Hand-over from sales, after the visit to a maker of van-mounted carpet cleaners and pressure washers.

They need a triplex plunger pump for hot water, 5,000 a year. A tank above the pump feeds it water at up to 85 °C, with detergent in it. Their unloader is set to 170 bar, and every pump is to pass a proof test at 255 bar without leaking or lasting distortion. At 170 bar and the motor's 1,750 rpm they want at least 11 L/min delivered, for no more than 5 kW at the shaft.

Fixed by their machine:
- pulley hub bored 24 mm, 40 mm long, with an 8 mm key; belt pull up to 700 N in any direction
- deck with four holes for M8 screws from below, 88 mm apart along the shaft and 79 mm across it
- hoses G1/2 in and G3/8 out, from either side depending on the van; a test gauge, M8 x 1, on the pressure side
- room for 270 mm front to back, 240 mm along the shaft and 140 mm high
- 8 kg at most, because one person lifts it in.

The shaft's bearings should last 1,000 hours at full pressure. Van mechanics want to change valves with the pump in place, and water seals without opening the oil side, using hand tools. A worn water seal must not put water in the oil. The pump is splashed daily.

The price they accept leaves us a factory cost of 180 euros.

For the design office: we are pump makers. Assembly is by hand with one bench press, and the tool budget covers one casting or forging tool for each large piece.

**Design reasoning**

**Plunger size, between the flow and the motor**

Three 18 mm plungers with a 10 mm stroke sweep 3 x 254.5 mm² x 10 mm = 7.63 cm³ a turn, or 13.4 L/min at 1,750 rpm. I expect about 93% of that at 170 bar, so 12.4 L/min. At 90% efficiency the shaft needs 13.4 x 170 / 600 / 0.9 = 4.2 kW, or 23 N m.

With the same stroke, 16 mm plungers would deliver about 9.8 L/min, which is too little. At 20 mm the shaft would need 5.2 kW, which is too much.

Each plunger pushes back with 17 MPa x 254.5 mm² = 4.33 kN. Two of the three can be loaded at once.

**Crank or swash plate**

A swash plate makes a compact pump, but all the plunger thrust falls off-centre on one thrust bearing, 6.5 kN on average, and each plunger needs a return spring. A crank shares the load between two ordinary ball bearings and pulls the plungers back itself. I take the crank, with the plungers lying forward and the water end in front.

The plungers are 35 mm apart. The 33 mm seal bores then have 2 mm between them (1 mm at their tapered mouths), and the 34 mm flanges of the inlet plugs have 1 mm.

**Bearings that outlast 1,000 hours**

With the belt pulling the same way as the plungers push, the drive-side bearing carries a mean of about 4.7 kN. A 6305 is rated at 23.4 kN, so (23.4 / 4.7)³ x 10⁶ / (1,750 x 60) gives about 1,200 h. A 6205 has the same bore and is rated at 14.8 kN. It would last about 300 h.

The crankshaft is forged 42CrMo4 with three eccentrics of 40 mm on 25 mm necks. Two loaded plungers and the belt bend a neck with 182 N m. Divided by 1,534 mm³, that is 119 MPa, before the rise in the 2 mm radii.

**Keeping side load off the ceramic**

One long steel plunger, from rod to water, would be simple. But a 50 mm rod on a 5 mm throw pushes sideways with a tenth of the thrust, about 435 N, and that would reach the water seals. So a separate guide of hardened 420 stainless slides in a 24 mm lined bush and takes the side load at about 1 MPa. The alumina plunger, a bought tube, is clamped on the guide's stud and is only pushed and pulled.

The rods are die-cast A380. Their big ends carry 4.33 kN / (40 x 14 mm) = 7.7 MPa, and their eyes 4.33 kN / (12 x 12 mm) = 30 MPa, where wear has to be tested. The big ends are split, so the shaft can go in from the side while the rods wait in the case.

**Two seals and a gap between water and oil**

A fabric-reinforced V seal holds the pressure, spread by a PPS head ring and backed by a PTFE ring. What seeps past collects at a brass intermediate ring and returns to the inlet through a 4 mm drilling, so the second seal sees only inlet pressure. Drips beyond that are thrown off by a brass slinger and fall through a window in the case, ahead of the guide's own oil seal. Water-side rubber is EPDM and oil-side rubber NBR.

The packing pushes back with 17 MPa x 276 mm² = 4.7 kN. It passes through the rings into the crankcase, on a 97 mm² land, at 48 MPa.

**A head that mechanics needn't split**

A head in two halves with the valves between them is easy to drill, but every valve change parts it. I keep one manifold. The inlet valves stand behind plugs in its front, and the outlet valves behind plugs on top. All six valves are the same cartridge: a hardened seat, a 12 mm disc with 2 mm of lift, a spring and a snap-on PPSU cage.

One 8 mm drilling from each top pocket passes through the chamber to the inlet pocket. Two galleries run right across, so hoses fit at either end.

A stainless block would need no plating, but it costs more to buy and cuts more slowly. The cost aim decides for forged brass CW617N with nickel plating. The thinnest chamber wall is 3 mm round a 21 mm bore, where the hoop stress is about 70 MPa at 170 bar. It is higher where drillings cross and returns at every turn, so fatigue there must be calculated before the forging tool is made.

Eight M8 screws hold the manifold. With two neighbouring chambers loaded, each pushing with 17 MPa x 531 mm² = 9.0 kN, a screw between them takes about 4.7 kN. The screws are stainless A4-80, with paste on their threads. At a friction of 0.15 to 0.10, tightening to 20 N m gives 12 to 17 kN, and a screw bears 600 MPa x 36.6 mm² = 22 kN.

**One casting for the case**

A case split at the crank would have its joint running through both bearing seats, which could be bored only with the halves screwed together. So the crankcase is a single A380 die casting, open at the rear, with both bearing seats bored in it. Its room widens to the rear so that the core draws out, and the one die we can afford makes the whole case. Walls are near 4 mm, and milled faces carry 0.5 mm of stock.

**How the rest is made**

- Covers: die-cast; the spigot, faces, O-ring grooves, threads and the rear cover's screw holes are cut.
- Manifold: forged with draft, then drilled, bored and tapped. Every passage is straight. Before plating, a ball cutter on a thin neck, let in through the chambers, the valve pockets and the gauge hole, rounds the edges where drillings cross to 0.5 mm.
- Valve plugs: forged, turned and plated. Port plugs are turned from hexagon bar.
- Retainers, intermediate rings and seats: turned from bar. The seats are then hardened and ground.
- Discs and slingers: stamped from strip.
- Cages, head rings, filler and vent cap: moulded, with openings along the pull.

Bearings, bushes, seals, O-rings, plungers, key, circlip, screws and sight glass are bought.

**Assembly at one bench press**

1. Press the bushes in from the nose. Slide in the guides, with their rods pinned on, from the rear.
2. Press one bearing on the shaft and feed the shaft in from the blind side. Press in the second bearing by both rings, with the shaft on a stepped anvil.
3. Screw each cap on its own rod through the rear opening.
4. Fit the oil seals, circlip, shaft seal and key, then the covers and filler.
5. Clamp the slingers and plungers on the guides.
6. Load the manifold with valves, plugs and seals. Slide it on, tighten its eight screws with paste on their threads, and plug the unused ports.

**Check against the brief**

- Flow of 11 L/min: 12.4 expected; to be tested.
- Power of 5 kW: met by calculation, 4.2 kW.
- Proof at 255 bar: to be tested. The walls should hold, but sharp edges where drillings cross would yield locally. They are rounded to 0.5 mm, which the model doesn't show, and may still yield, so "no lasting distortion" is at risk there. Before release the bores that meet there must be measured before and after 255 bar, with a thicker outer wall round any that stays wider.
- Bearing life of 1,000 h: about 1,200 h calculated for the worst belt direction; to be tested.
- Room: met, 241 x 211 x 126 mm in 270 x 240 x 140 mm.
- Mass of 8 kg: met, 7.0 kg and under 0.4 kg of oil.
- Hub, key, deck and gauge: met, with a 24 x 40 mm shaft end, an 8 mm key, M8 holes 88 x 79 mm apart and an M8 x 1 hole into the outlet gallery.
- Hoses: met at both ends. The tapped depths of 14 and 12 mm include the tap's lead, so a full-length stud needs a sealing washer.
- Service: met. Valves come out through their plugs' holes; the inlet ones need 16 mm free in front of the pump, out of the 29 mm that the room has to spare. For the seals, the hoses and eight screws come off and the oil side stays shut. The head needs about 45 mm to slide off its plungers, more than the room has, so the pump is unbolted from the deck first.
- Water kept out of the oil: to be tested with a worn seal.
- Water at 85 °C with detergent: to be tested, including creep of the PTFE ring. Water this hot can boil in the inlet and cost flow, so the least height of the tank needs working out.
- Daily splashing: to be tested. Zinc-plated manifold screws would lose their zinc in time, first under the heads, and rusted screws could let the head go at 170 bar. So they are stainless A4-80, with paste in their aluminium threads. Before release a test must set their tightening torque with that paste, starting from 20 N m. The eight cover screws are still zinc-plated and should become stainless too.
- Cost of 180 euros: not costed; quotes for 5,000 a year and assembly times have yet to be added up. Brass instead of stainless and six identical valves serve it.

Two more weak spots remain. The pump draws little suction when dry, so it relies on the tank above it. And the wrist pin's hole leaves under 1 mm of metal at its mouth in the guide; the pumping load goes forward into the solid head. The stress of the pin's press fit in that thin edge is still to be calculated; a thinner pin would leave more metal.

design.py (build123d, millimetres) builds the pieces and their assembly, and ends with product, the parts list, where each made piece names the folder of its shop programs. Its other words: bodies: what moves as one, the first standing still; joins: how the copies of a body hold; joints: a tree, each at 0 in the pose drawn; holds_by: the pair that keeps a setting, or hand, or load; flexible: thin and springy; stops: copies that meet at the end of a range; loops: pins that close a linkage; springs: their two ends; order: each copy with the way it comes from, and how far; show: about six seconds of the product at work; stands: false if it is held, hung or bolted down; mounted: what a wall, door or bench holds; part_of: the larger machine; yearly: how many are made in a year; spec: the ratings, loads, sizes and flows of such a product; aside: pushed off its place meanwhile; tolerances: datums, sizes and fits that matter, by piece. Part 1 of 2:

FILE: design.py
"""Triplex plunger pump, 18 x 10 mm, 170 bar. Large pieces share one frame: the crank turns about x, the plungers point to -y."""
from functools import cache
from math import cos, radians, sin, sqrt, tan

from build123d import *


# Layout
HEIGHT, PITCH = 56, 35
CYLINDERS = (-PITCH, 0, PITCH)
JOINT_Y, REAR_Y, SIDE_X = -111, 43, 76
THROW, ROD_L, PLUNGER_D, PLUNGER_L = 5, 50, 18, 38
KEY_LEAN = 25
PHASES = (210, 90, -30)
BOLTS = [(s * x, t * z) for x, z in ((PITCH / 2, 14), (55.5, 9)) for s in (-1, 1) for t in (-1, 1)]

# Threads: major diameter, pitch, tap drill
M5, M6, M8 = (5, 0.8, 4.2), (6, 1, 5), (8, 1.25, 6.8)
M8F, M20F, M24F = (8, 1, 7), (20, 1, 19), (24, 1.5, 22.5)
G38, G12 = (16.66, 1.337, 15.25), (20.96, 1.814, 19)  # ISO 228 G3/8 and G1/2
STOCK, FORGE_STOCK = 0.5, 1
LEAD = 0.5  # width of the 30 degree taper where a seal or bush enters its bore
STANDING = (Align.CENTER, Align.CENTER, Align.MIN)

# Crankcase. Rows: y, half width and half height of the side swell, shoulder height, then half width and height of each roof tier
CASE_W, CASE_FLOOR = 54, -44
CASE_ROWS = [(REAR_Y + STOCK, 54, 8, 41, 47, 45, 37, 47.5), (17, 54, 8, 41, 47, 46, 38.5, 49), (-9, 54, 7, 40, 46, 45.5, 35.5, 49.5), (-35, 54, 5, 37.5, 41.5, 43.5, 25, 46),
             (-58, 54.3, 5, 34, 35, 39.5, 14, 40), (-78, 57, 9, 30.5, 26.5, 34.5, 10, 34.5), (-96, 62.8, 14, 26.5, 18.5, 28.5, 7, 28.5), (JOINT_Y - STOCK, 63, 14, 23, 13, 23.3, 5, 23.3)]
# The oil room. Rows: y, half width, floor, eaves, half width of the roof, ridge
ROOM_ROWS = [(REAR_Y + STOCK, 49.5, -40.5, 38, 40, 43.6), (-15, 48.8, -39.7, 36.5, 37, 42.8), (-45, 48.4, -39.3, 30.5, 26, 38.8), (-72, 48.1, -38.9, 26, 16, 31.7), (-100, 47.8, -38.5, 21, 11, 23.3)]
GUSSET_X, GUSSET = 44, [(-74, 9.5), (-34, 14)]  # the cone that runs forward from each bearing boss: y, radius
CHIN_Y, CHIN_Z, DRAIN_Y, DRAIN_SIZE = -85, -18, -97, (12, 16)
SLOT_Z, SLOT_SIZE, SLOT_DEPTH = 19, (14, 3.5), 7.5
NOSE_CORES = [(s * x, z, d, depth) for s in (-1, 1) for x, z, d, depth in ((54.8, 0, 5.5, 25), (54.5, 9, 4.5, 25), (54.5, -9, 4.5, 25), (48, 16.2, 5, 8), (47.5, CHIN_Z + 0.5, 8, 25))]
BOSS_D, BOSS_HOLE_R = 85, 37
BOSS_HOLES = [(BOSS_HOLE_R * cos(radians(a)), BOSS_HOLE_R * sin(radians(a))) for a in (45, 135, 225, 315)]
POCKETS = [[(34, -8), (40.8, -9), (40.8, 9), (34, 8)], [(34, 11), (40.8, 12), (40.8, 29.5), (34, 15.5)], [(34, 19), (40.8, 33), (40.8, 37), (34, 37)]]  # corners: radius, angle
POCKET_DEPTHS = (21, 21, 20)
RIM_W, RIM_TOP, RIM_BOTTOM, RIM_T, LUG_R, LUG_L, RIM_DRAFT = 56, 49, -47, 4, 6.5, 17, 2
REAR_SCREWS = [(x, z) for x in (-58, 58) for z in (-33.5, 33.5)]
LUG_CORES = [(s * 57.5, t * 26.2, 5, 8) for s in (-1, 1) for t in (-1, 1)]
FEET, FOOT_D = [(x, y) for x in (-44, 44) for y in (-55, 24)], 15
FILLER_Y, FILLER_Z, FILLER_BOSS_D = 4, 57, 26
BEARING_X, BEARING_BORE, BEARING_D, BEARING_W, BEARING_EDGE, BEARING_SEAT = 49, 25, 62, 17, 1.1, 61.99  # 6305, a light press in its K7 seat
CLIP_D, CLIP_W = 65, 2.15  # DIN 472 groove
TUBE_Y, BUSH_Y, BUSH_D, BUSH_L, NOSE_BORE, OIL_SEAL_Y, OIL_SEAL_D, OIL_SEAL_L = -40.5, -42, 27, 30, 31, -78, 30, 7  # the 16 x 30 x 7 seal stops on a flat land outside the bush's lead-in
# Diameter and depth from the joint: the drip room, which the oil seal passes freely, the seal's seat, the bush's seat, and its shoulder
GUIDE_BORES = [(NOSE_BORE, OIL_SEAL_Y - OIL_SEAL_L - 1 - JOINT_Y), (OIL_SEAL_D, OIL_SEAL_Y - JOINT_Y), (BUSH_D, BUSH_Y - JOINT_Y), (BUSH_D - 2, TUBE_Y + 1 - JOINT_Y)]
GUIDE_MOUTHS = [(OIL_SEAL_D, GUIDE_BORES[0][1]), (BUSH_D, GUIDE_BORES[1][1])]
# Tapped holes: depth of thread, depth of drill
BOSS_TAP, LUG_TAP, FOOT_TAP, FILLER_TAP = (14, 21), (12.5, 14.5), (10, 12), (18, 18)
BOLT_TAPS = [(BOLTS[:4], (14.5, 25)), (BOLTS[4:], (14.5, 16.5))]

# Covers
COVER_T, COVER_DOME, COVER_WALL, COVER_BOSS_H = 5, 15, 3.5, 11
GROOVE_SIZE, GROOVE_Z, GROOVE_R, GROOVE_W, GROOVE_DEPTH = (104.5, 89), 1, 10, 2.8, 1.5
COVER_PORTS = [(0, 0, G12), (-27, -28, G38)]  # sight glass and drain
PORT_Y, COVER_HOLE = REAR_Y + COVER_DOME + 2, 6.4
SIDE_COVER_T, SPIGOT_L, SPIGOT_GROOVE = 4, 9.8, -6

# Crank drive
SHAFT_D, SHAFT_STEP, SHAFT_END, CENTRE_D = 24, 85, 125, 5.3
KEY_X, KEY_L, KEY_W, KEY_H, KEYWAY_W, KEYWAY_DEPTH = 104, 32, 8, 7, 7.97, 4  # DIN 6885 A, keyway P9
ECCENTRIC_D, ECCENTRIC_W, NECK_D, NECK_R = 40, 15, 25, 2  # each eccentric stands clear of its necks and their radii all round
SHOULDER_D, SHOULDER_W, JOURNAL_D, UNDERCUT, UNDERCUT_W, UNDERCUT_R = 32, 2, 25.01, 0.3, 2.5, 1  # shoulder and k5 seat of a 6305
PIN_D, PIN_HOLE, PIN_L, PIN_EDGE, PLAY = 12, 11.98, 20, 0.5, 0.05
ROD_W, ROD_RING_D, ROD_SCREW_Y, ROD_LUG, CAP_LUG, EYE_D, EYE_W, OIL_HOLE = 14, 49, 24.5, 13, 8, 18, 12, 3
LUG_W, LUG_END, REGISTER_Y, REGISTER_H, ROD_TAP, CAP_HOLE, CAP_SPOT = 8.6, 31, 29, 1.5, (9.5, 14.5), 5.5, 9
TONGUE_Y, REGISTER_BAND = REGISTER_Y - PLAY / 2, 0.02  # the rod's half width between the cap's lips, and what both are milled to
GUIDE_D, GUIDE_BACK, GUIDE_HEAD, STEM_D, STEM_END, STUD_D, STUD_END, GUIDE_END = 24, -10, 16, 16, 46, 10, 83, 97.5
EYE_ROOM, EYE_ROOM_R, EYE_ROOM_END, NUT_WASHER = (EYE_W + 0.4, 19.6), 3, 10, (8.4, 16, 1.6)
STUD_GROOVE, STUD_NECK, STUD_NECK_R, SLINGER_BORE, SLINGER_D, SLINGER_T = 77, 6.4, 0.75, 10.2, 25, 1

# Manifold, with ports to ISO 228: G1/2 in, G3/8 out
FRONT_Y, SEAT_Y, DOME_Y, DOME_D, TOP_Z, PORT_X, INLET_Z = -160, -149, -158, 27, 41, 62, -31
OUT_Y, OUT_Z, IN_Y, IN_Z = -139.5, 25, -119, -33
STEP = Plane((0, IN_Y, 9), (1, 0, 0), (0, 0.04, 1))  # where the forging's parting steps back
BLOCK_Y, SPINE_Y, GAUGE_X, GAUGE_Y, GAUGE_Z = -147.5, -149.5, -19, -153.5, 28.5
BOLT_HOLE, SPOT_D, FACE_EDGE = 8.4, 15, -22
SEAL_BORES, CHAMBER_R = [(33, 10.1), (26, 18), (21, 42.5)], 3  # diameter and depth from the joint; radius round the chamber's floor
SEAL_MOUTHS = [(SEAL_BORES[0][0], 0), (SEAL_BORES[1][0], SEAL_BORES[0][1])]
OUT_SPOT, IN_SPOT, GAUGE_SPOT = 29, 32, 16
OUT_GALLERY, IN_GALLERY, PASSAGE, LEAK_D, LEAK_L, LEAK_LEAN = 8, 14, 8, 4, 15, 20
OUT_TAP, IN_TAP, GAUGE_TAP = (12, 14.1), (14, 16.8), (11, 14)  # G threads as deep as ISO 1179 asks
PORTS = [(G38, OUT_TAP, OUT_GALLERY, OUT_Y, OUT_Z, OUT_SPOT), (G12, IN_TAP, IN_GALLERY, IN_Y, IN_Z, IN_SPOT)]
# Valve pockets: thread, its depth, depth of the floor, diameter of the plug's neck
OUT_POCKET, IN_POCKET = (M20F, 11.5, 26, 18.5), (M24F, 14.5, 31, 22)
GLAND_L, GLAND_GAP, GROOVE, GROOVE_GAP = 2.8, 1.6, 2.2, 1.2  # rooms for cords of 2 and 1.5

# Valves and water seals
SEAT_D, SEAT_BORE, SEAT_SHOULDER, SEAT_H, SEAT_LIP_D, SEAT_GROOVE = 16, 9, 4.5, 6.5, 13, 1.2
DISC_D, DISC_T, LIFT, VALVE_H, SPRING_D, SPRING_WIRE, SPRING_L = 12, 1.5, 2, 15.5, 7, 0.4, 5.5
CAGE_LEG, CAGE_SLIT, CATCH, CATCH_H, RIB_H, RIB_W, CRUSH = 4.5, 1.2, 0.3, 1, 0.5, 0.8, 0.25
SNAP_GROOVE_D, SNAP_GROOVE_W = SEAT_LIP_D - 2 * CATCH - 0.2, CATCH_H + 0.1
RETAINER_L, RETAINER_SPIGOT, RETAINER_GROOVE, RETAINER_LEAD, LOW_SEAL_D, SEAL_L, LANTERN_L, BACKUP_T = 5, 4, 1.8, (1.2, 2), 24, 5, 5, 1.5
RING_BORE, RING_RELIEF, RING_GROOVE, RING_HOLE = 18.3, 20, 1.2, 2
HEAD_RING_T = 1.8  # it squeezes the V seal by 0.3, which keeps the rings against the crankcase
GATE_FLAT = 0.5  # on the head ring's rim, it keeps the gate's vestige off the bore
SLIP = 0.06
RING_D, SPIGOT_D, BACKUP_D, BACKUP_BORE, SEAT_OUTSIDE = SEAL_BORES[0][0] - SLIP, NOSE_BORE - SLIP, SEAL_BORES[1][0] - SLIP, PLUNGER_D + SLIP, SEAT_D - SLIP

# Plugs. Valve plugs: across flats, head height, flange diameter, dish. Port plugs: thread, across flats, head height, shank length
OUT_HEAD, IN_HEAD, FLANGE_T = (19, 9, 26, 0.6), (27, 11, 34, 1.8), 2.5
OUT_THREAD_L, IN_THREAD_L, NOSE_D = 10, 12, 15
OUT_PLUG, IN_PLUG, GAUGE_PLUG = (G38, 22, 8, 12), (G12, 27, 8.5, 13.5), (M8F, 13, 4.5, 10.5)
SMALL_SEAL, LARGE_SEAL, GAUGE_SEAL = (17.3, 23.8, 2), (21.5, 28.6, 2.5), (8.7, 13, 1)  # bonded seals G3/8, G1/2 and M8
FILLER_AF, FILLER_H, CAP_D, CAP_H = 24, 7, 26, 6
FILLER_L, FILLER_NECK, FILLER_BORE, BAFFLE_HOLE = 11, 14.6, 18, 5
FILLER_GLAND = FILLER_NECK + 2 * GLAND_GAP
SKIRT_L, PRONG_R, BARB_R, BARB_Z = 3, 2.3, 3, -FILLER_H - FILLER_L - 0.25


def profile(*points, radius=0, at=(), plane=Plane.XZ):
    """A half section through (radius, height) points; those listed in at are rounded."""
    with BuildSketch(plane) as sketch:
        with BuildLine():
            Polyline(*points, close=True)
        make_face()
        if at:
            fillet([sketch.vertices().sort_by_distance(points[i])[0] for i in at], radius)
    return sketch.sketch


def turned(*points, axis=Axis.Z, **rounding):
    return Solid.revolve(profile(*points, **rounding).face(), 360, axis)


def facing(direction, x=0, y=0, z=0):
    """A place whose own z points along an axis of the pump."""
    return Location((x, y, z), {"+X": (0, 90, 0), "-X": (0, -90, 0), "+Y": (-90, 0, 0), "-Y": (90, 0, 0), "+Z": (0, 0, 0), "-Z": (180, 0, 0)}[direction])


def bore(*steps, point=0, corner=0):
    """A stepped hole down from z = 0: (diameter, depth) pairs, and the height of the drill's point or the radius round its floor."""
    tops = [-2, *(depth for _, depth in steps)]
    wall = [p for (d, depth), top in zip(steps, tops) if depth > top for p in ((d / 2, -top), (d / 2, -depth))]
    return turned((0, 2), *wall, (0, -tops[-1] - point), radius=corner, at=[len(wall)] if corner else ())


def tapped(thread, depths, *mouth):
    return bore(*mouth, (thread[0], depths[0]), (thread[2], depths[1]), point=0.18 * thread[2] * (thread[0] < 10))


def lead_in(d, depth=0):
    return turned((0, -depth), (d / 2 + LEAD, -depth), (d / 2 - LEAD, -depth - 2 * LEAD * sqrt(3)), (0, -depth - 2 * LEAD * sqrt(3)))


def core_pin(d, depth):
    """A tapered hole as cast, down from a face that has stock on it."""
    return turned((0, STOCK), (d / 2, STOCK), (d / 2 - depth / 50, -depth), (0, -depth))


def cut(tool, places):
    with Locations(*places):
        add(tool, mode=Mode.SUBTRACT)


def hull(y, half):
    """A section of the crankcase at y from the (x, z, blend) corners of its right half."""
    corners = half + [(-x, z, r) for x, z, r in half[::-1] if x]
    spots = [Vector(x, y, z) for x, z, _ in corners]
    blends = []
    for i, (spot, (_, _, r)) in enumerate(zip(spots, corners)):
        a, b = ((v - spot) * min(0.45, r / (v - spot).length) + spot for v in (spots[i - 1], spots[(i + 1) % len(spots)]))
        blends.append(Edge.make_bezier(a, spot, b))
    return Wire([e for a, b in zip(blends, blends[1:] + blends[:1]) for e in (a, Edge.make_line(a @ 1, b @ 0))])


@cache
def rim_outline():
    """The flange between crankcase and rear cover, with the lugs for its screws."""
    x, z = REAR_SCREWS[-1]
    half = [(RIM_W - 1, RIM_BOTTOM), (RIM_W - 0.5, -z - LUG_R), (x + LUG_R, -z - LUG_R), (x + LUG_R + 1, 0), (x + LUG_R, z + LUG_R), (RIM_W - 0.5, z + LUG_R), (RIM_W - 1.5, RIM_TOP)]
    with BuildSketch() as sketch:
        Polygon(*half, *[(-u, v) for u, v in half[::-1]], align=None)
        fillet([v for v in sketch.vertices() if abs(v.X) > x and v.Y], LUG_R - 1)
        fillet(sketch.vertices().group_by(Axis.Y)[-1], 10)
        fillet(sketch.vertices().group_by(Axis.Y)[0], 7)
    return sketch.sketch


def rear_flange():
    """The rim and its lugs, whose front faces are drafted from the parting at the crank's level."""
    lug, lean = REAR_SCREWS[-1][1] + LUG_R, tan(radians(RIM_DRAFT))
    rim_y, lug_y, rear = REAR_Y - RIM_T, REAR_Y - LUG_L, REAR_Y + STOCK
    half = [(lug_y, lug), (rim_y - (RIM_TOP - lug) * lean, lug), (rim_y + lean, RIM_TOP + 1), (rear, RIM_TOP + 1)]
    with BuildPart() as flange:
        extrude(Plane.XZ.offset(-rear) * rim_outline(), 2 * LUG_L, dir=(0, -1, 0))
        extrude(profile((lug_y - lug * lean, 0), *half, *[(y, -z) for y, z in half[::-1]], plane=Plane.YZ), SIDE_X, both=True, mode=Mode.INTERSECT)
    return flange.part


@cache
def case_outside():
    """The crankcase's outer form as cast, with stock on the faces that are milled."""
    sections = [hull(y, [(CASE_W - 1.5, CASE_FLOOR, 7), (CASE_W - 0.8, -h - 4.5, 3), (w - 0.4, -h, 4), (w, 0, 1), (w - 0.4, h, 4), (CASE_W - 0.7, h + 4.5, 3), (CASE_W - 1.5, zs - 1, 9),
                         (w2 + 2, zs, 0.9), (w2, z2 - w2 / 40, 0.9), (w1 + 2, z2 - w1 / 60, 0.7), (w1, z1 - w1 / 40, 0.7), (0, z1, 20)]) for y, w, h, zs, w2, z2, w1, z1 in CASE_ROWS]
    r, end = BOSS_D / 2, SIDE_X + STOCK
    with BuildPart() as case:
        add(Solid.make_loft(sections))
        extrude(profile((CHIN_Y + 1, -HEIGHT), (CHIN_Y, CHIN_Z), (JOINT_Y - 1, CHIN_Z + 0.5), (JOINT_Y - 1, -HEIGHT), radius=3, at=[1], plane=Plane.YZ), 70, both=True, mode=Mode.SUBTRACT)
        for x, z in BOLTS[0:4:2]:
            revolve(profile((JOINT_Y - STOCK, z), (JOINT_Y - STOCK, z - 7), (CHIN_Y + 2, z - 7.6), (CHIN_Y + 2, z), plane=Plane.YZ.offset(x)), Axis((x, 0, z), (0, 1, 0)))
        for side in ("+X", "-X"):
            add(facing(side) * turned((0, 63), (r, 63), (r, end), (0, end), radius=1.5, at=[2]))
            root = [facing(side) * Pos(0, -blend / 2, x) * Rot(0, 0, 90) * Wire.make_ellipse(r + blend / 2, r) for x, blend in ((63, 0), (59, 0.7), (55.5, 2.7), (53, 6), (44, 6))]
            add([Solid.make_loft(root[:4]), Solid.make_loft(root[3:])])
        (tip, small), (root, large) = GUSSET
        with Locations(*[facing("-Y", x, root) for x in (-GUSSET_X, GUSSET_X)]):
            Cone(large, small, root - tip, rotation=(0, 0, 90), align=STANDING)
        add(rear_flange())
        with Locations(*[(x, y, -HEIGHT - STOCK) for x, y in FEET]):
            Cone(FOOT_D / 2, FOOT_D / 2 + 0.8, 18, align=STANDING)
        with Locations((0, FILLER_Y, 0)):
            r, top = FILLER_BOSS_D / 2, FILLER_Z + STOCK
            add(turned((0, 44), (r + 7, 44), (r + 7, 47), (r + 0.4, 50), (r, top), (0, top), radius=4, at=[3]))
    return case.part


@cache
def case_room():
    """The oil room; it widens to the rear, round the three guide tubes."""
    with BuildPart() as room:
        add(Solid.make_loft([hull(y, [(w, floor, 6), (w, eaves, 6), (roof, ridge - 0.6, 6), (0, ridge, 10)]) for y, w, floor, eaves, roof, ridge in ROOM_ROWS], ruled=True))
        d, wall = BUSH_D + 6.4, CHIN_Y + 4
        with BuildSketch(Plane.XZ.offset(-TUBE_Y)):
            with Locations(*[(x, 0) for x in CYLINDERS]):
                Circle(d / 2)
            Rectangle(2 * PITCH, d / 2)
            with Locations((-PITCH - 15, 0), (PITCH + 15, 0)):
                Rectangle(30, d - 9)
        extrude(amount=TUBE_Y - wall + 1, taper=-1, mode=Mode.SUBTRACT)
        with BuildSketch(Plane.XZ.offset(-wall)):
            SlotCenterToCenter(2 * PITCH, NOSE_BORE + 5)
            Rectangle(130, d - 7)
            Rectangle(130, 50, align=(Align.CENTER, Align.MAX))
            with Locations(*BOLTS[1:4:2]):
                Circle(6.5)
        extrude(amount=20, taper=-1.5, mode=Mode.SUBTRACT)
    return room.part


@cache
def boss_pockets():
    """The cored pockets between the ribs on a bearing boss, down from z = 0."""
    with BuildPart() as pockets:
        for n, side in ((0, 1), (1, 1), (1, -1), (2, 1), (2, -1)):
            corners = [(r * cos(radians(a)), side * r * sin(radians(a))) for r, a in POCKETS[n]]
            mouth = profile(*corners, radius=1, at=range(len(corners)), plane=Plane.XY.offset(STOCK)).face()
            with PolarLocations(0, 4):
                add(Solid.extrude_taper(mouth if mouth.normal_at().Z < 0 else -mouth, (0, 0, -POCKET_DEPTHS[n]), 1.2))
    return pockets.part


@cache
def nose_pockets():
    """They keep the walls even, and stay outside the rings on which the seal retainers bear."""
    plane = Plane((0, JOINT_Y - STOCK, 0), (1, 0, 0), (0, 1, 0))
    slots = [Solid.extrude_taper(Pos(x, 0, SLOT_Z) * Face.make_rect(*SLOT_SIZE, plane), (0, SLOT_DEPTH, 0), 2) for x in CYLINDERS]
    return slots + [facing("-Y", x, JOINT_Y, z) * core_pin(d, depth) for x, z, d, depth in NOSE_CORES]


def drains():
    """Windows below the slingers let drips out."""
    return [Solid.extrude_taper(Pos(x, DRAIN_Y, CHIN_Z - 1) * Face.make_rect(*DRAIN_SIZE), (0, 0, 8), 3) for x in CYLINDERS]


def lug_pockets():
    return [facing("+Y", x, REAR_Y, z) * core_pin(d, depth) for x, z, d, depth in LUG_CORES]


def make_crankcase():
    with BuildPart() as case:
        add(case_outside())
        add(case_room(), mode=Mode.SUBTRACT)
        sides = [facing("+X", SIDE_X), facing("-X", -SIDE_X)]
        cut(boss_pockets(), sides)
        add(nose_pockets() + drains() + lug_pockets(), mode=Mode.SUBTRACT)
        with Locations((-SIDE_X, JOINT_Y, -HEIGHT)):
            Box(2 * SIDE_X, REAR_Y - JOINT_Y, HEIGHT + FILLER_Z, align=Align.MIN, mode=Mode.INTERSECT)
        cut(bore((BEARING_SEAT, SIDE_X - 40)) + lead_in(BEARING_SEAT), sides)
        cut(Solid.make_cylinder(CLIP_D / 2, CLIP_W), [facing("+X", BEARING_X + BEARING_W)])
        cut(tapped(M6, BOSS_TAP), [side * Pos(u, v) for side in sides for u, v in BOSS_HOLES])
        cut(tapped(M6, LUG_TAP), [facing("+Y", x, REAR_Y, z) for x, z in REAR_SCREWS])
        cut(bore(*GUIDE_BORES) + [lead_in(*mouth) for mouth in GUIDE_MOUTHS], [facing("-Y", x, JOINT_Y) for x in CYLINDERS])
        for holes, depths in BOLT_TAPS:
            cut(tapped(M8, depths), [facing("-Y", x, JOINT_Y, z) for x, z in holes])
        cut(tapped(M8, FOOT_TAP), [facing("-Z", x, y, -HEIGHT) for x, y in FEET])
        cut(tapped(G38, FILLER_TAP, (FILLER_GLAND, GLAND_L)) + lead_in(FILLER_GLAND), [Pos(0, FILLER_Y, FILLER_Z)])
    return case.part


def drafted(sketch, parting, front, rear, edge=0):
    """A forged prism that narrows to both sides of its parting, with its front edge rounded."""
    face = (Plane.XZ.offset(-parting) * sketch).face()
    prism = Solid.extrude_taper(face, (0, front - parting, 0), 2).fuse(Solid.extrude_taper(-face, (0, rear - parting, 0), 2)).solid()
    return prism.fillet(edge, prism.faces().sort_by(Axis.Y)[0].edges()) if edge else prism


def gallery(y, z, *half, **rounding):
    """A round body across the manifold, from the (x, radius) points of its right half."""
    return Location((0, y, z), (90, 0, 0)) * turned(*half, *[(-x, r) for x, r in half[::-1]], axis=Axis.X, **rounding)

@cache
def manifold_forging():
    """Forged along y; the parting steps from the outlet gallery back to the inlet gallery."""
    rear, top, end, r = JOINT_Y + FORGE_STOCK, TOP_Z + FORGE_STOCK, PORT_X + FORGE_STOCK, DOME_D / 2
    with BuildSketch() as block:
        Rectangle(119, 18)
        Rectangle(2 * PITCH, 36)
        with Locations(*[(x, 0) for x in CYLINDERS]):
            Circle(19.5)
        with Locations(*BOLTS):
            Circle(8)
    with BuildSketch() as sump:
        with Locations((0, INLET_Z - 10.25)):
            Rectangle(2 * PITCH + 40, 20.5)
        with Locations(*[(x, INLET_Z) for x in CYLINDERS]):
            Circle(20)
        fillet(sump.vertices().group_by(Axis.Y)[0], 5)
        fillet([v for v in sump.vertices() if abs(abs(v.X) - PITCH / 2) < 0.1], 2)
    with BuildSketch() as flange:
        RectangleRounded(126, 16, 2)
    with BuildSketch() as webs:
        with Locations((0, INLET_Z / 2)):
            Rectangle(116, 16)
    with BuildPart() as forging:
        # Outlet gallery and valve towers
        add(gallery(OUT_Y, OUT_Z, (PITCH, 9.5), (end - 6, 13.5), (end - 6, 0)))
        with Locations(*[(x, OUT_Y, 8) for x in CYLINDERS]):
            Cone(12.5, 14, top - 8, rotation=(0, 0, 90), align=STANDING)
        fillet(forging.edges(Select.NEW), 2.5)
        with Locations(*[(x, OUT_Y, 0) for x in CYLINDERS]):
            add(turned((0, 29), (15.6, 35.5), (15.6, 37.8), (14.4, 38.6), (14.2, top), (0, top + 2), radius=1, at=[1, 2]))
        for side in ("+X", "-X"):
            add(facing(side, 0, OUT_Y, OUT_Z) * turned((0, end - 8), (12.5, end - 8), (14.5, end - 6), (14.3, end), (0, end + 2), radius=1.5, at=[2, 3]))
        with Locations(facing("+X", 0, OUT_Y, 34)):
            Cylinder(3.2, 2 * PITCH)
        # Cylinder block with its screw bosses and domes; the valleys between them have no blends
        add(drafted(block.sketch, IN_Y, BLOCK_Y, rear).split(STEP, Keep.BOTTOM))
        add(drafted(block.sketch, OUT_Y, BLOCK_Y, rear).split(STEP, Keep.TOP))
        add(drafted(flange.sketch, IN_Y, IN_Y - 1.5, rear - 0.2))
        with Locations(*[facing("-Y", x, BLOCK_Y + 1, z) for x, z in BOLTS]):
            Cone(6.95, 6.8, BLOCK_Y + 1 - SEAT_Y + FORGE_STOCK, align=STANDING)
        with Locations(*[facing("-Y", x, BLOCK_Y) for x in CYLINDERS]):
            h = BLOCK_Y - DOME_Y
            add(turned((0, -1), (r + 3.2, -1), (r + 0.6, 1), (r, h - 1), (r / 2, h), (0, h), radius=3, at=[2, 3]))
        # Inlet valve housings and inlet gallery
        add(drafted(sump.sketch, IN_Y, FRONT_Y - FORGE_STOCK, IN_Y + 4, 2))
        add(gallery(IN_Y, IN_Z, (41, 12.5), (46, 15.5), (end, 15.5), (end + 2, 0), radius=1.5, at=[1, 2, 5, 6]))
        # Ribs and pads
        add(drafted(webs.sketch, IN_Y, IN_Y - 9, rear))
        with Locations(*[(x, SPINE_Y, -20) for x in CYLINDERS]):
            Cone(6.5, 5, 57, rotation=(0, 0, 90), align=STANDING)
        for x in (-PITCH - 18, PITCH + 18):
            add(Solid.make_loft([Wire.make_ellipse(w, h, Plane.XZ.offset(-y).shift_origin((x, y, INLET_Z))) for y, w, h in ((IN_Y - 8, 7, 3), (FRONT_Y + 2, 1.8, 1.6))]))
        for x, y, z, d in ((GAUGE_X, GAUGE_Y - FORGE_STOCK, GAUGE_Z, 14), (0, -156.5, 26, 12)):
            with Locations(facing("-Y", x, OUT_Y, z)):
                Cone(d / 2 + 0.7, d / 2, OUT_Y - y, align=STANDING)
    return forging.part


def valve_pocket(thread, tap_depth, floor, neck):
    gland, step = neck + 2 * GLAND_GAP, floor - SEAT_SHOULDER
    return bore((gland, GLAND_L), (thread[0], tap_depth), (thread[2], step), (SEAT_D, floor)) + [lead_in(gland), lead_in(SEAT_D, step)]


def leak_drilling(x):
    """From between the two water seals down to the inlet gallery."""
    return Location((x, JOINT_Y - RETAINER_L - LANTERN_L / 2, -SEAL_BORES[0][0] / 2), (-LEAK_LEAN, 0, 0))


def make_manifold():
    with BuildPart() as manifold:
        add(manifold_forging())
        with Locations((-PORT_X - 10, FRONT_Y, -60)):
            Box(2 * PORT_X + 20, 70, 60 + TOP_Z, align=Align.MIN, mode=Mode.INTERSECT)
        with Locations((-70, JOINT_Y, FACE_EDGE)):
            Box(140, 10, 50, align=Align.MIN, mode=Mode.SUBTRACT)
        cut(bore(*SEAL_BORES, corner=CHAMBER_R) + [lead_in(*mouth) for mouth in SEAL_MOUTHS], [facing("+Y", x, JOINT_Y) for x in CYLINDERS])
        cut(Solid.make_cylinder(SPOT_D / 2, 15), [facing("-Y", x, SEAT_Y, z) for x, z in BOLTS])
        cut(bore((BOLT_HOLE, 42)), [facing("-Y", x, SEAT_Y, z) for x, z in BOLTS])
        cut(valve_pocket(*OUT_POCKET) + bore((PASSAGE, TOP_Z - INLET_Z)), [Pos(x, OUT_Y, TOP_Z) for x in CYLINDERS])
        cut(valve_pocket(*IN_POCKET) + bore((SEAT_BORE, IN_Y - FRONT_Y)), [facing("-Y", x, FRONT_Y, INLET_Z) for x in CYLINDERS])
        for thread, (depth, drilled), passage, y, z, spot in PORTS:
            ports = [facing("+X", PORT_X, y, z), facing("-X", -PORT_X, y, z)]
            cut(Solid.make_cylinder(spot / 2, 5), ports)
            cut(bore((thread[0], depth), (thread[2], drilled), (passage, PORT_X + 1)), ports)
        cut(Solid.make_cylinder(GAUGE_SPOT / 2, 5) + tapped(M8F, GAUGE_TAP), [facing("-Y", GAUGE_X, GAUGE_Y, GAUGE_Z)])
        cut(bore((LEAK_D, LEAK_L)), [leak_drilling(x) for x in CYLINDERS])
    return manifold.part


def cover_dome(wall):
    """The dome's outside, or what lies a wall further in."""
    with BuildPart() as dome:
        for y, inset in ((REAR_Y + 1 - wall, wall), (REAR_Y + COVER_DOME - wall, wall + 3)):
            with BuildSketch(Plane.XZ.offset(-y)):
                with Locations((0, GROOVE_Z)):
                    RectangleRounded(GROOVE_SIZE[0] - 3 - 2 * inset, GROOVE_SIZE[1] - 2 * inset, 16 - inset)
        loft()
        fillet(dome.faces().sort_by(Axis.Y)[-1].edges(), 5 - wall)
    return dome.part


@cache
def cover_casting():
    with BuildPart() as cover:
        add(Solid.extrude_taper(-(Plane.XZ.offset(STOCK - REAR_Y) * rim_outline()).face(), (0, COVER_T + STOCK, 0), 2))
        add(cover_dome(0))
        add(cover_dome(COVER_WALL), mode=Mode.SUBTRACT)
        for x, z, thread in COVER_PORTS:
            r = thread[0] / 2 + 4
            add(facing("+Y", x, PORT_Y, z) * turned((0, -COVER_BOSS_H), (r - 0.4, -COVER_BOSS_H), (r, -3.5), (r - 0.2, STOCK), (0, STOCK)))
    return cover.part


def make_rear_cover():
    with BuildPart() as cover:
        add(cover_casting())
        with Locations((0, REAR_Y, 0)):
            Box(150, PORT_Y - REAR_Y, 150, align=(Align.CENTER, Align.MIN, Align.CENTER), mode=Mode.INTERSECT)
        with BuildSketch(Plane.XZ.offset(-REAR_Y)):
            with Locations((0, GROOVE_Z)):
                for grow, mode in ((GROOVE_W, Mode.ADD), (-GROOVE_W, Mode.SUBTRACT)):
                    RectangleRounded(GROOVE_SIZE[0] + grow, GROOVE_SIZE[1] + grow, GROOVE_R + grow / 2, mode=mode)
        extrude(amount=-GROOVE_DEPTH, mode=Mode.SUBTRACT)
        cut(bore((COVER_HOLE, COVER_T + 1)), [facing("+Y", x, REAR_Y + COVER_T, z) for x, z in REAR_SCREWS])
        for x, z, thread in COVER_PORTS:
            cut(bore((thread[0], COVER_BOSS_H + 1)), [facing("+Y", x, PORT_Y, z)])
    return cover.part


def grooved(r, start, width=GROOVE, depth=GROOVE_GAP):
    """The corners of an O-ring's groove in a radius r."""
    return [(r, start), (r - depth, start), (r - depth, start + width), (r, start + width)]


def make_side_cover():
    r = (BEARING_D - PLAY) / 2
    with BuildPart() as cover:
        revolve(profile((0, 0), (r - 5.5, 0), (r - 5, -SPIGOT_L), (r - 0.5, -SPIGOT_L), (r, 0.5 - SPIGOT_L), *grooved(r, SPIGOT_GROOVE), (r, 0), (BOSS_D / 2, 0),
                        (BOSS_D / 2 - 0.2, SIDE_COVER_T), (0, SIDE_COVER_T), radius=1, at=[1, 11]), Axis.Z)
        cut(Solid.make_cone(COVER_HOLE / 2, COVER_HOLE / 2 + 0.2, SIDE_COVER_T), [Pos(u, v) for u, v in BOSS_HOLES])
    return cover.part


def eccentric(phase):
    """Its centre (y, z)."""
    return THROW * cos(radians(phase)), THROW * sin(radians(phase))


SHAFT_START, CHEEK_X = -BEARING_X - BEARING_W + 0.5, PITCH + ECCENTRIC_W / 2
NECKS = [(-BEARING_X + SHOULDER_W, -CHEEK_X), *[(x + ECCENTRIC_W / 2, x + PITCH - ECCENTRIC_W / 2) for x in CYLINDERS[:2]], (CHEEK_X, BEARING_X - SHOULDER_W)]


def make_crankshaft():
    j, s, n, e = JOURNAL_D / 2, SHAFT_D / 2, NECK_D / 2, SHAFT_END
    c, deep, shoulder, cheek = CENTRE_D / 2, CENTRE_D * sqrt(3) / 2, SHOULDER_D / 2, n + NECK_R + 0.2
    seat = [(BEARING_X - SHOULDER_W, 0), (BEARING_X - SHOULDER_W, shoulder), (BEARING_X, shoulder), (BEARING_X, j - UNDERCUT), (BEARING_X + UNDERCUT_W - 0.9, j - UNDERCUT), (BEARING_X + UNDERCUT_W - 0.3, j)]
    drive_end = [(SHAFT_STEP - 1, j), (SHAFT_STEP, s), (e - 1, s), (e, s - 1), (e, c), (e - deep, 0)]
    blind_end = [(SHAFT_START + 1, j), (SHAFT_START, j - 1), (SHAFT_START, c), (SHAFT_START + deep, 0)]
    with BuildPart() as shaft:
        with Locations(*[facing("+X", x, *eccentric(phase)) for x, phase in zip(CYLINDERS, PHASES)]):
            Cylinder(ECCENTRIC_D / 2, ECCENTRIC_W)
        for x0, x1 in NECKS:
            revolve(profile((x0 - 1, 0), (x0 - 1, cheek), (x0, cheek), (x0, n), (x1, n), (x1, cheek), (x1 + 1, cheek), (x1 + 1, 0), radius=NECK_R, at=[3, 4]), Axis.X)
        for half in (seat + drive_end, [(-x, r) for x, r in seat] + blind_end):
            revolve(profile(*half, radius=UNDERCUT_R, at=[3]), Axis.X)
        add(Pos(KEY_X, 0, s - KEYWAY_DEPTH) * make_key(KEYWAY_W), mode=Mode.SUBTRACT)
    return shaft.part


def make_key(width=KEY_W):
    with BuildPart() as key:
        with BuildSketch():
            SlotOverall(KEY_L, width)
        extrude(amount=KEY_H)
    return key.part


def big_end_half(lug):
    """Half a big end as cast, toward +x, parted at z = 0."""
    with BuildPart() as half:
        for thickness, shape in ((ROD_W, Face(Wire.make_circle(ROD_RING_D / 2))), (LUG_W, Face.make_rect(2 * lug, 2 * LUG_END))):
            extrude(shape.split(Plane.YZ.offset(-STOCK)), thickness / 2, both=True, taper=1.5)
    return half.part


@cache
def rod_casting():
    with BuildPart() as rod:
        add(big_end_half(ROD_LUG))
        with BuildSketch():
            Polygon((18, -9), (ROD_L - 4, -6), (ROD_L - 4, 6), (18, 9), align=None)
        extrude(amount=4, both=True, taper=1.5)
        r, h = EYE_D / 2, EYE_W / 2
        add(Pos(ROD_L, 0) * turned((0, -h), (r - 0.15, -h), (r, 0), (r - 0.15, h), (0, h), radius=2, at=[1, 3]))
        with BuildSketch(Plane.XY.offset(4)):
            Polygon((26.5, -4.5), (ROD_L - 11, -3), (ROD_L - 11, 3), (26.5, 4.5), align=None)
        web = extrude(amount=-2, taper=8, mode=Mode.SUBTRACT)
        mirror(web, Plane.XY, mode=Mode.SUBTRACT)
    return rod.part


def make_connecting_rod():
    """The cap's lips slip over the two rebates; the big end is bored with the cap screwed on, and the two stay a pair."""
    with BuildPart() as rod:
        add(rod_casting())
        split(bisect_by=Plane.YZ)
        with GridLocations(0, 2 * TONGUE_Y + 10, 1, 2):
            Box(2 * (REGISTER_H + STOCK), 10, ROD_W, mode=Mode.SUBTRACT)
        Cylinder((ECCENTRIC_D + PLAY) / 2, 30, mode=Mode.SUBTRACT)
        with Locations((ROD_L, 0)):
            Cylinder((PIN_D + PLAY) / 2, 30, mode=Mode.SUBTRACT)
            Cylinder(OIL_HOLE / 2, 30, rotation=(90, 0, 0), mode=Mode.SUBTRACT)
        cut(tapped(M5, ROD_TAP), [facing("-X", 0, y) for y in (-ROD_SCREW_Y, ROD_SCREW_Y)])
    return rod.part


@cache
def cap_casting():
    with BuildPart() as cap:
        add(big_end_half(CAP_LUG + STOCK))
        with BuildSketch():
            with Locations((-REGISTER_H - STOCK, REGISTER_Y - STOCK), (-REGISTER_H - STOCK, -LUG_END)):
                Rectangle(CAP_LUG, LUG_END - REGISTER_Y + STOCK, align=Align.MIN)
        extrude(amount=LUG_W / 2, both=True, taper=1.5)
    return cap.part


def make_rod_cap():
    with BuildPart() as cap:
        add(cap_casting())
        split(bisect_by=Plane.YZ.offset(-REGISTER_H))
        Box(10, 2 * REGISTER_Y, 30, align=(Align.MAX, Align.CENTER, Align.CENTER), mode=Mode.SUBTRACT)
        Cylinder((ECCENTRIC_D + PLAY) / 2, 30, mode=Mode.SUBTRACT)
        Cylinder(OIL_HOLE / 2, 60, rotation=(0, 90, 0), mode=Mode.SUBTRACT)
        seats = [facing("+X", CAP_LUG, y) for y in (-ROD_SCREW_Y, ROD_SCREW_Y)]
        cut(Solid.make_cylinder(CAP_SPOT / 2, 15) + bore((CAP_HOLE, CAP_LUG + 1)), seats)
    return cap.part


def make_wrist_pin():
    with BuildPart() as pin:
        Cylinder(PIN_D / 2, PIN_L)
        chamfer(pin.edges().filter_by(GeomType.CIRCLE), PIN_EDGE)
    return pin.part


def make_plunger_guide():
    """The rod's eye lies in a pocket, so that the skirt is whole above and below, where the side thrust bears."""
    h, s, t, n = (GUIDE_D - PLAY) / 2, STEM_D / 2, (STUD_D - PLAY) / 2, STUD_NECK / 2
    with BuildPart() as guide:
        revolve(profile((0, GUIDE_BACK), (h - 0.5, GUIDE_BACK), (h, GUIDE_BACK + 0.5), (h, GUIDE_HEAD - 0.5), (h - 0.5, GUIDE_HEAD), (s, GUIDE_HEAD), (s, STEM_END - 1.5), (s - 0.5, STEM_END), (t, STEM_END),
                        *grooved(t, STUD_GROOVE), (t, STUD_END), (n, STUD_END), (n, STUD_END + GROOVE), (4, STUD_END + GROOVE), (4, GUIDE_END - 0.8), (3.2, GUIDE_END), (0, GUIDE_END),
                        radius=STUD_NECK_R, at=[14, 15]), Axis.Z)
        with BuildSketch(Plane.XY.offset(GUIDE_BACK)):
            RectangleRounded(*EYE_ROOM, EYE_ROOM_R)
        extrude(amount=EYE_ROOM_END - GUIDE_BACK, mode=Mode.SUBTRACT)
        with GridLocations(PIN_L + 10, 0, 2, 1):  # a flat on each side lets the oil between head and seal in and out
            Box(10, GUIDE_D, 2 * GUIDE_HEAD + 2, mode=Mode.SUBTRACT)
        Cylinder(PIN_HOLE / 2, 30, rotation=(0, 90, 0), mode=Mode.SUBTRACT)
    return guide.part


def make_ring(inside, outside, length):
    with BuildPart() as ring:
        with BuildSketch():
            Circle(outside / 2)
            Circle(inside / 2, mode=Mode.SUBTRACT)
        extrude(amount=length)
    return ring.part


def make_bearing_inner_ring():
    with BuildPart() as ring:
        add(make_ring(BEARING_BORE, 36, BEARING_W))
        fillet(ring.edges().filter_by(GeomType.CIRCLE).group_by(SortBy.RADIUS)[0], BEARING_EDGE)
    return ring.part


def make_slinger():
    return make_ring(SLINGER_BORE, SLINGER_D, SLINGER_T)


def make_backup_ring():
    return make_ring(BACKUP_BORE, BACKUP_D, BACKUP_T)


def make_seal_retainer():
    r, s, b = RING_D / 2, SPIGOT_D / 2, RING_BORE / 2
    wide, deep = RETAINER_LEAD
    with BuildPart() as retainer:  # the taper in its back leads the plunger in
        revolve(profile((b, deep - RETAINER_SPIGOT), (b + wide, -RETAINER_SPIGOT), (s - 0.4, -RETAINER_SPIGOT), (s, 0.4 - RETAINER_SPIGOT), (s, 0), (r, 0), *grooved(r, RETAINER_GROOVE), (r, RETAINER_L - 0.3), (r - 0.3, RETAINER_L),
                        (LOW_SEAL_D / 2, RETAINER_L), (LOW_SEAL_D / 2, RETAINER_L - SEAL_L), (b, RETAINER_L - SEAL_L)), Axis.Z)
    return retainer.part


def make_intermediate_ring():
    """Alike at both ends, so that either can back the seal."""
    r, b, width = RING_D / 2, RING_BORE / 2, LANTERN_L - 2 * RING_GROOVE
    with BuildPart() as ring:
        revolve(profile((b, 0), (r, 0), *grooved(r, RING_GROOVE, width), (r, LANTERN_L), (b, LANTERN_L), *grooved(b, RING_GROOVE, width, b - RING_RELIEF / 2)[::-1]), Axis.Z)
        with Locations((0, 0, LANTERN_L / 2)):
            Cylinder(RING_HOLE / 2, 40, rotation=(90, 0, 0), mode=Mode.SUBTRACT)
    return ring.part


def make_head_ring():
    a, b = PLUNGER_D / 2 + 0.25, SEAL_BORES[1][0] / 2 - 0.25
    m = (a + b) / 2
    with BuildPart() as ring:
        revolve(profile((a, 0), (b, 0), (b, HEAD_RING_T), (m + 1.5, HEAD_RING_T), (m + 0.4, HEAD_RING_T + 2), (m - 0.4, HEAD_RING_T + 2), (m - 1.5, HEAD_RING_T), (a, HEAD_RING_T)), Axis.Z)
        split(bisect_by=Plane.YZ.offset(b - GATE_FLAT), keep=Keep.BOTTOM)
    return ring.part


def make_lip_seal(inside, outside, length):
    """A V or U seal whose lips open toward +z and are drawn into rod and bore."""
    a, b = inside / 2, outside / 2
    m, v = (a + b) / 2, (b - a) / 2 - 0.5
    with BuildPart() as seal:
        revolve(profile((a, 0), (b, 0), (b + 0.2, length - 1), (b, length), (m + v, length), (m + 0.4, length - 2), (m - 0.4, length - 2), (m - v, length), (a, length), (a - 0.2, length - 1)), Axis.Z)
    return seal.part


def make_shaft_seal():
    a, b = BEARING_BORE / 2, BEARING_D / 2
    with BuildPart() as seal:
        revolve(profile((b, -7), (b + 0.2, -6), (b + 0.2, -2), (b, -1), (b - 1, 0), (b - 3, 0), (b - 3.5, -0.6), (a + 2, -0.6), (a + 1.5, -1.5), (a, -2), (a - 0.2, -5), (a + 2, -6), (a + 3, -3), (b - 2.5, -3), (b - 2.5, -7)), Axis.Z)
        with BuildSketch(Plane.XY.offset(-0.6)):
            for radius, count in ((18, 8), (25, 12)):
                with PolarLocations(radius, count):
                    SlotOverall(4, 1.4)
        extrude(amount=-0.8, mode=Mode.SUBTRACT)
    return seal.part


def make_valve_seat():
    r, b, lip = SEAT_OUTSIDE / 2, SEAT_BORE / 2, SEAT_LIP_D / 2
    with BuildPart() as seat:
        revolve(profile((b, 0), (r - 0.3, 0), (r, 0.3), *grooved(r, SEAT_GROOVE), (r, SEAT_SHOULDER), *grooved(lip, SEAT_SHOULDER, SNAP_GROOVE_W, lip - SNAP_GROOVE_D / 2)[1:],
                        (lip, SEAT_H - 0.3), (lip - 0.3, SEAT_H), (b, SEAT_H)), Axis.Z)
    return seat.part


def make_valve_disc():
    with BuildPart() as disc:
        Cylinder(DISC_D / 2, DISC_T, align=STANDING)
    return disc.part


ROOF, STOP = SEAT_H + DISC_T + SPRING_L, SEAT_H + DISC_T + LIFT


def cage_room():
    """The cage's inside: its legs guide the disc, and its middle pin holds the spring and stops the lift."""
    lip = SEAT_LIP_D / 2 + 0.1
    return turned((0, SEAT_SHOULDER), (lip, SEAT_SHOULDER), (lip, SEAT_H), (lip - 0.4, ROOF), (2.9, ROOF), (2.8, STOP), (0, STOP))


def cage_windows(floor):
    """Four windows between the legs, open to the top."""
    with BuildPart() as windows:
        with BuildSketch(Plane.XY.offset(VALVE_H + 1)):
            with GridLocations(CAGE_LEG + 8, CAGE_LEG + 8, 2, 2):
                Rectangle(8, 8)
            Circle(SPRING_D / 2 + 0.7, mode=Mode.SUBTRACT)
        extrude(amount=floor - VALVE_H - 1, taper=1)
    return windows.part

def make_valve_cage(proud=0):
    """Four legs spring over the seat's lip and snap into its groove. The rib over each is moulded CRUSH proud, and drawn as the plug flattens it."""
    r, top, barb = SEAT_D / 2 - 0.5, VALVE_H - RIB_H, SEAT_LIP_D / 2 - CATCH
    crest = (2 * RIB_W - 0.1) * RIB_H / (RIB_H + proud) - RIB_W
    rib = [(r, top), (r - (RIB_W - crest) / 2, VALVE_H + proud), (r - (RIB_W + crest) / 2, VALVE_H + proud), (r - RIB_W, top)]
    with BuildPart() as barbs:
        revolve(profile((r, SEAT_SHOULDER), (r, SEAT_SHOULDER + CATCH_H), (barb, SEAT_SHOULDER + CATCH_H), (barb, SEAT_SHOULDER + 0.7), (barb + CATCH + 0.1, SEAT_SHOULDER)), Axis.Z)
        add(cage_windows(SEAT_SHOULDER - 1), mode=Mode.INTERSECT)
    with BuildPart() as cage:
        revolve(profile((1.4, top), (1.3, SEAT_SHOULDER), (r + 0.4, SEAT_SHOULDER), *rib), Axis.Z)
        add([cage_room(), cage_windows(SEAT_H + 0.3)], mode=Mode.SUBTRACT)
        add(barbs.part)
        with PolarLocations(r, 4, 45):
            Box(4, CAGE_SLIT, 2 * ROOF, mode=Mode.SUBTRACT)
    return cage.part


def hexagon(flats):
    with BuildSketch() as sketch:
        RegularPolygon(flats / 2, 6, major_radius=False)
    return sketch.sketch


@cache
def plug_head(flats, height, flange, dish):
    """A forged head: flange, hexagon with chamfered corners, and a dished top with a raised middle."""
    with BuildPart() as head:
        extrude(hexagon(flats + 0.2), height, taper=1.2)
        revolve(profile((0, 0), (flats, 0), (flats, height - flats / 4), (flats / 2 - 0.5, height), (0.41 * flats, height), (0.41 * flats - dish, height - dish),
                        (0.2 * flats, height - dish), (0.18 * flats, height - dish + 0.4), (0, height - dish + 0.4)), Axis.Z, mode=Mode.INTERSECT)
        revolve(profile((0, 0), (flange / 2, 0), (flange / 2 - 0.1, FLANGE_T), (flats / 2 - 1, FLANGE_T + 0.8), (0, FLANGE_T + 0.8), radius=0.8, at=[2]), Axis.Z)
    return head.part


def plug_shank(pocket, length):
    """Neck for the O-ring, thread, and the nose that presses the valve home: (radius, z)."""
    (d, pitch, _), _, floor, neck = pocket
    return [(neck / 2, 0), (neck / 2, -GLAND_L), (d / 2, -GLAND_L), (d / 2, 0.8 * pitch - length), (d / 2 - 0.8 * pitch, -length), (NOSE_D / 2, -length), (NOSE_D / 2, VALVE_H - floor)]


def make_valve_plug(head, pocket, length):
    shank = plug_shank(pocket, length)
    with BuildPart() as plug:
        add(plug_head(*head))
        revolve(profile((0, 0), *shank, (0, shank[-1][1])), Axis.Z)
    return plug.part


def make_inlet_valve_plug():
    return make_valve_plug(IN_HEAD, IN_POCKET, IN_THREAD_L)


def make_outlet_valve_plug():
    return make_valve_plug(OUT_HEAD, OUT_POCKET, OUT_THREAD_L)


def port_shank(thread, length):
    """A thread with its relief and lead: (radius, z)."""
    d, pitch, _ = thread
    neck, relief = d / 2 - 0.7 * pitch, round(1.5 * pitch, 1)
    return [(neck, 0), (neck, -relief), (d / 2, -relief), (d / 2, 0.7 * pitch - length), (neck, -length)]


def make_port_plug(thread, flats, height, length):
    corner = flats * 0.58
    with BuildPart() as plug:
        extrude(hexagon(flats), height)
        revolve(profile((0, 0), (corner, 0), (corner, height - flats / 20), (flats / 2, height), (0, height)), Axis.Z, mode=Mode.INTERSECT)
        revolve(profile((0, 0), *port_shank(thread, length), (0, -length)), Axis.Z)
    return plug.part


def make_inlet_port_plug():
    return make_port_plug(*IN_PLUG)


def make_outlet_port_plug():
    return make_port_plug(*OUT_PLUG)


def make_gauge_plug():
    return make_port_plug(*GAUGE_PLUG)


def filler_room():
    """Open to the cap; the floor with its small hole keeps splashes in."""
    r = FILLER_BORE / 2
    return turned((0, FILLER_H), (r, FILLER_H), (r - 0.05, 2.5), (5.4, 2.5), (5.2, 2 - FILLER_L), (BAFFLE_HOLE / 2 + 0.5, 2 - FILLER_L), (BAFFLE_HOLE / 2, -FILLER_L), (0, -FILLER_L))


@cache
def filler_head():
    with BuildPart() as head:
        extrude(hexagon(FILLER_AF), FILLER_H, taper=1)
        fillet(head.edges().filter_by(lambda e: 1 < e.center().Z < FILLER_H - 1), 2)
        with Locations((0, 0, FILLER_H)):  # vent under the cap
            Box(2, FILLER_AF, 1, align=(Align.CENTER, Align.MIN, Align.MAX), mode=Mode.SUBTRACT)
            Box(2, FILLER_BORE / 2 + 1, FILLER_H - 2.5, align=(Align.CENTER, Align.MIN, Align.MAX), mode=Mode.SUBTRACT)
    return head.part


def make_oil_filler():
    with BuildPart() as filler:
        add(filler_head())
        revolve(profile((0, 0), (FILLER_NECK / 2, 0), (FILLER_NECK / 2, -GLAND_L), (G38[0] / 2, -GLAND_L), (G38[0] / 2, 1 - FILLER_L), (G38[0] / 2 - 1, -FILLER_L), (0, -FILLER_L)), Axis.Z)
        add(filler_room(), mode=Mode.SUBTRACT)
    return filler.part


def prong_slab():
    """Narrower than the hole in the filler's floor, so that air passes on both sides."""
    with BuildPart() as slab:
        with BuildSketch(Plane.XY.offset(CAP_H - 1.5)):
            Rectangle(100, 2.8)
        extrude(amount=BARB_Z - CAP_H - 2, taper=0.8)
    return slab.part


def make_vent_cap():
    """Two prongs snap under the filler's floor. The middle rod runs below it and leaves no way for a dipstick; the sight glass shows the level"""
    r, s, tip = CAP_D / 2, FILLER_BORE / 2 - 0.15, BARB_Z - 2.5
    with BuildPart() as prongs:
        revolve(profile((0, CAP_H - 1.5), (BARB_R + 0.3, CAP_H - 1.5), (BARB_R + 0.1, -SKIRT_L), (PRONG_R, -SKIRT_L - 1), (PRONG_R, BARB_Z), (BARB_R, BARB_Z), (BARB_R, BARB_Z - 0.5), (PRONG_R - 0.3, tip), (0, tip)), Axis.Z)
        add(prong_slab(), mode=Mode.INTERSECT)
        extrude(profile((-0.65, -SKIRT_L), (0.65, -SKIRT_L), (0.95, tip), (-0.95, tip)), 2, both=True, mode=Mode.SUBTRACT)
    with BuildPart() as cap:
        with BuildSketch(Plane.XZ):
            with BuildLine():
                Polyline((0, CAP_H - 2), (s - 1.8, CAP_H - 2.8), (s - 1.6, -SKIRT_L), (s - 0.3, -SKIRT_L), (s, 0.5 - SKIRT_L), (s, 0), (r, 0), (r - 0.05, 1.5))
                TangentArc((r - 0.05, 1.5), (r - 2.5, CAP_H - 1.5), tangent=(-0.03, 1))
                TangentArc((0, CAP_H), (r - 2.5, CAP_H - 1.5), tangent=(1, 0))
                Line((0, CAP_H), (0, CAP_H - 2))
            make_face()
        revolve(axis=Axis.Z)
        add(prongs.part)
    return cap.part


def make_sight_glass():
    with BuildPart() as glass:
        extrude(hexagon(27), 6)
        Cylinder(G12[0] / 2, 10, align=(Align.CENTER, Align.CENTER, Align.MAX))
        with Locations((0, 0, 3)):
            Cylinder(8, 13, align=(Align.CENTER, Align.CENTER, Align.MAX), mode=Mode.SUBTRACT)
    return glass.part


def make_screw(d, length, head, key):
    with BuildPart() as screw:
        revolve(profile((0, -length), (d / 2 - 0.6, -length), (d / 2, 0.6 - length), (d / 2, 0), (head / 2, 0), (head / 2, 0.9 * d), (head / 2 - 0.1 * d, d), (0, d)), Axis.Z)
        extrude(Pos(0, 0, d) * hexagon(key), -0.55 * d, mode=Mode.SUBTRACT)
    return screw.part


def make_nut():
    with BuildPart() as nut:
        extrude(hexagon(13), 6.8)
        Cylinder(6.1, 9.2, align=STANDING)
        Hole(4)
    return nut.part


def make_o_ring(inside, cord):
    with BuildPart() as ring:
        Torus((inside + cord) / 2, cord / 2)
    return ring.part


def make_cover_o_ring():
    with BuildSketch() as outline:
        RectangleRounded(*GROOVE_SIZE, GROOVE_R)
    path = outline.wire()
    with BuildPart() as ring:
        with BuildSketch(Plane(path @ 0, z_dir=path % 0)):
            Circle(1)
        sweep(path=path)
    return ring.part


def make_circlip():
    with BuildPart() as clip:
        add(make_ring(BEARING_D - 7, CLIP_D, 2))
        Box(40, 12, 6, align=(Align.MIN, Align.CENTER, Align.CENTER), mode=Mode.SUBTRACT)
    return clip.part


def drive(x, phase):
    """For one cylinder: the places of its rod and of its guide."""
    y, z = eccentric(phase - KEY_LEAN)
    pin = y - sqrt(ROD_L ** 2 - z ** 2)
    return Plane((x, y, HEIGHT + z), x_dir=(0, pin - y, -z), z_dir=(1, 0, 0)).location, facing("-Y", x, pin, HEIGHT)


def lift(z):
    return Pos(0, 0, z)


UP = lift(HEIGHT)
CRANK = UP * Rot(-KEY_LEAN, 0, 0)
RODS, GUIDES = zip(*map(drive, CYLINDERS, PHASES))
SEAL_STACKS = [UP * facing("-Y", x, JOINT_Y) for x in CYLINDERS]
IN_MOUTHS, OUT_MOUTHS = [UP * facing("-Y", x, FRONT_Y, INLET_Z) for x in CYLINDERS], [UP * Pos(x, OUT_Y, TOP_Z) for x in CYLINDERS]
VALVES = [at * lift(-IN_POCKET[2]) for at in IN_MOUTHS] + [at * lift(-OUT_POCKET[2]) for at in OUT_MOUTHS]
BEARINGS = [UP * facing("-X", -BEARING_X), UP * facing("+X", BEARING_X)]
BLIND_SIDE, FILLER, GAUGE = UP * facing("-X", -SIDE_X), UP * Pos(0, FILLER_Y, FILLER_Z), UP * facing("-Y", GAUGE_X, GAUGE_Y, GAUGE_Z)
SIGHT, DRAIN = (UP * facing("+Y", x, PORT_Y, z) for x, z, _ in COVER_PORTS)
LARGE_PORTS, SMALL_PORTS = [UP * facing("+X", PORT_X, IN_Y, IN_Z), SIGHT], [UP * facing("+X", PORT_X, OUT_Y, OUT_Z), DRAIN]


def copies(piece, places, z=0, turns=None):
    return [at * Location((0, 0, z), (0, 0, turn)) * piece for at, turn in zip(places, turns or [0] * len(places))]
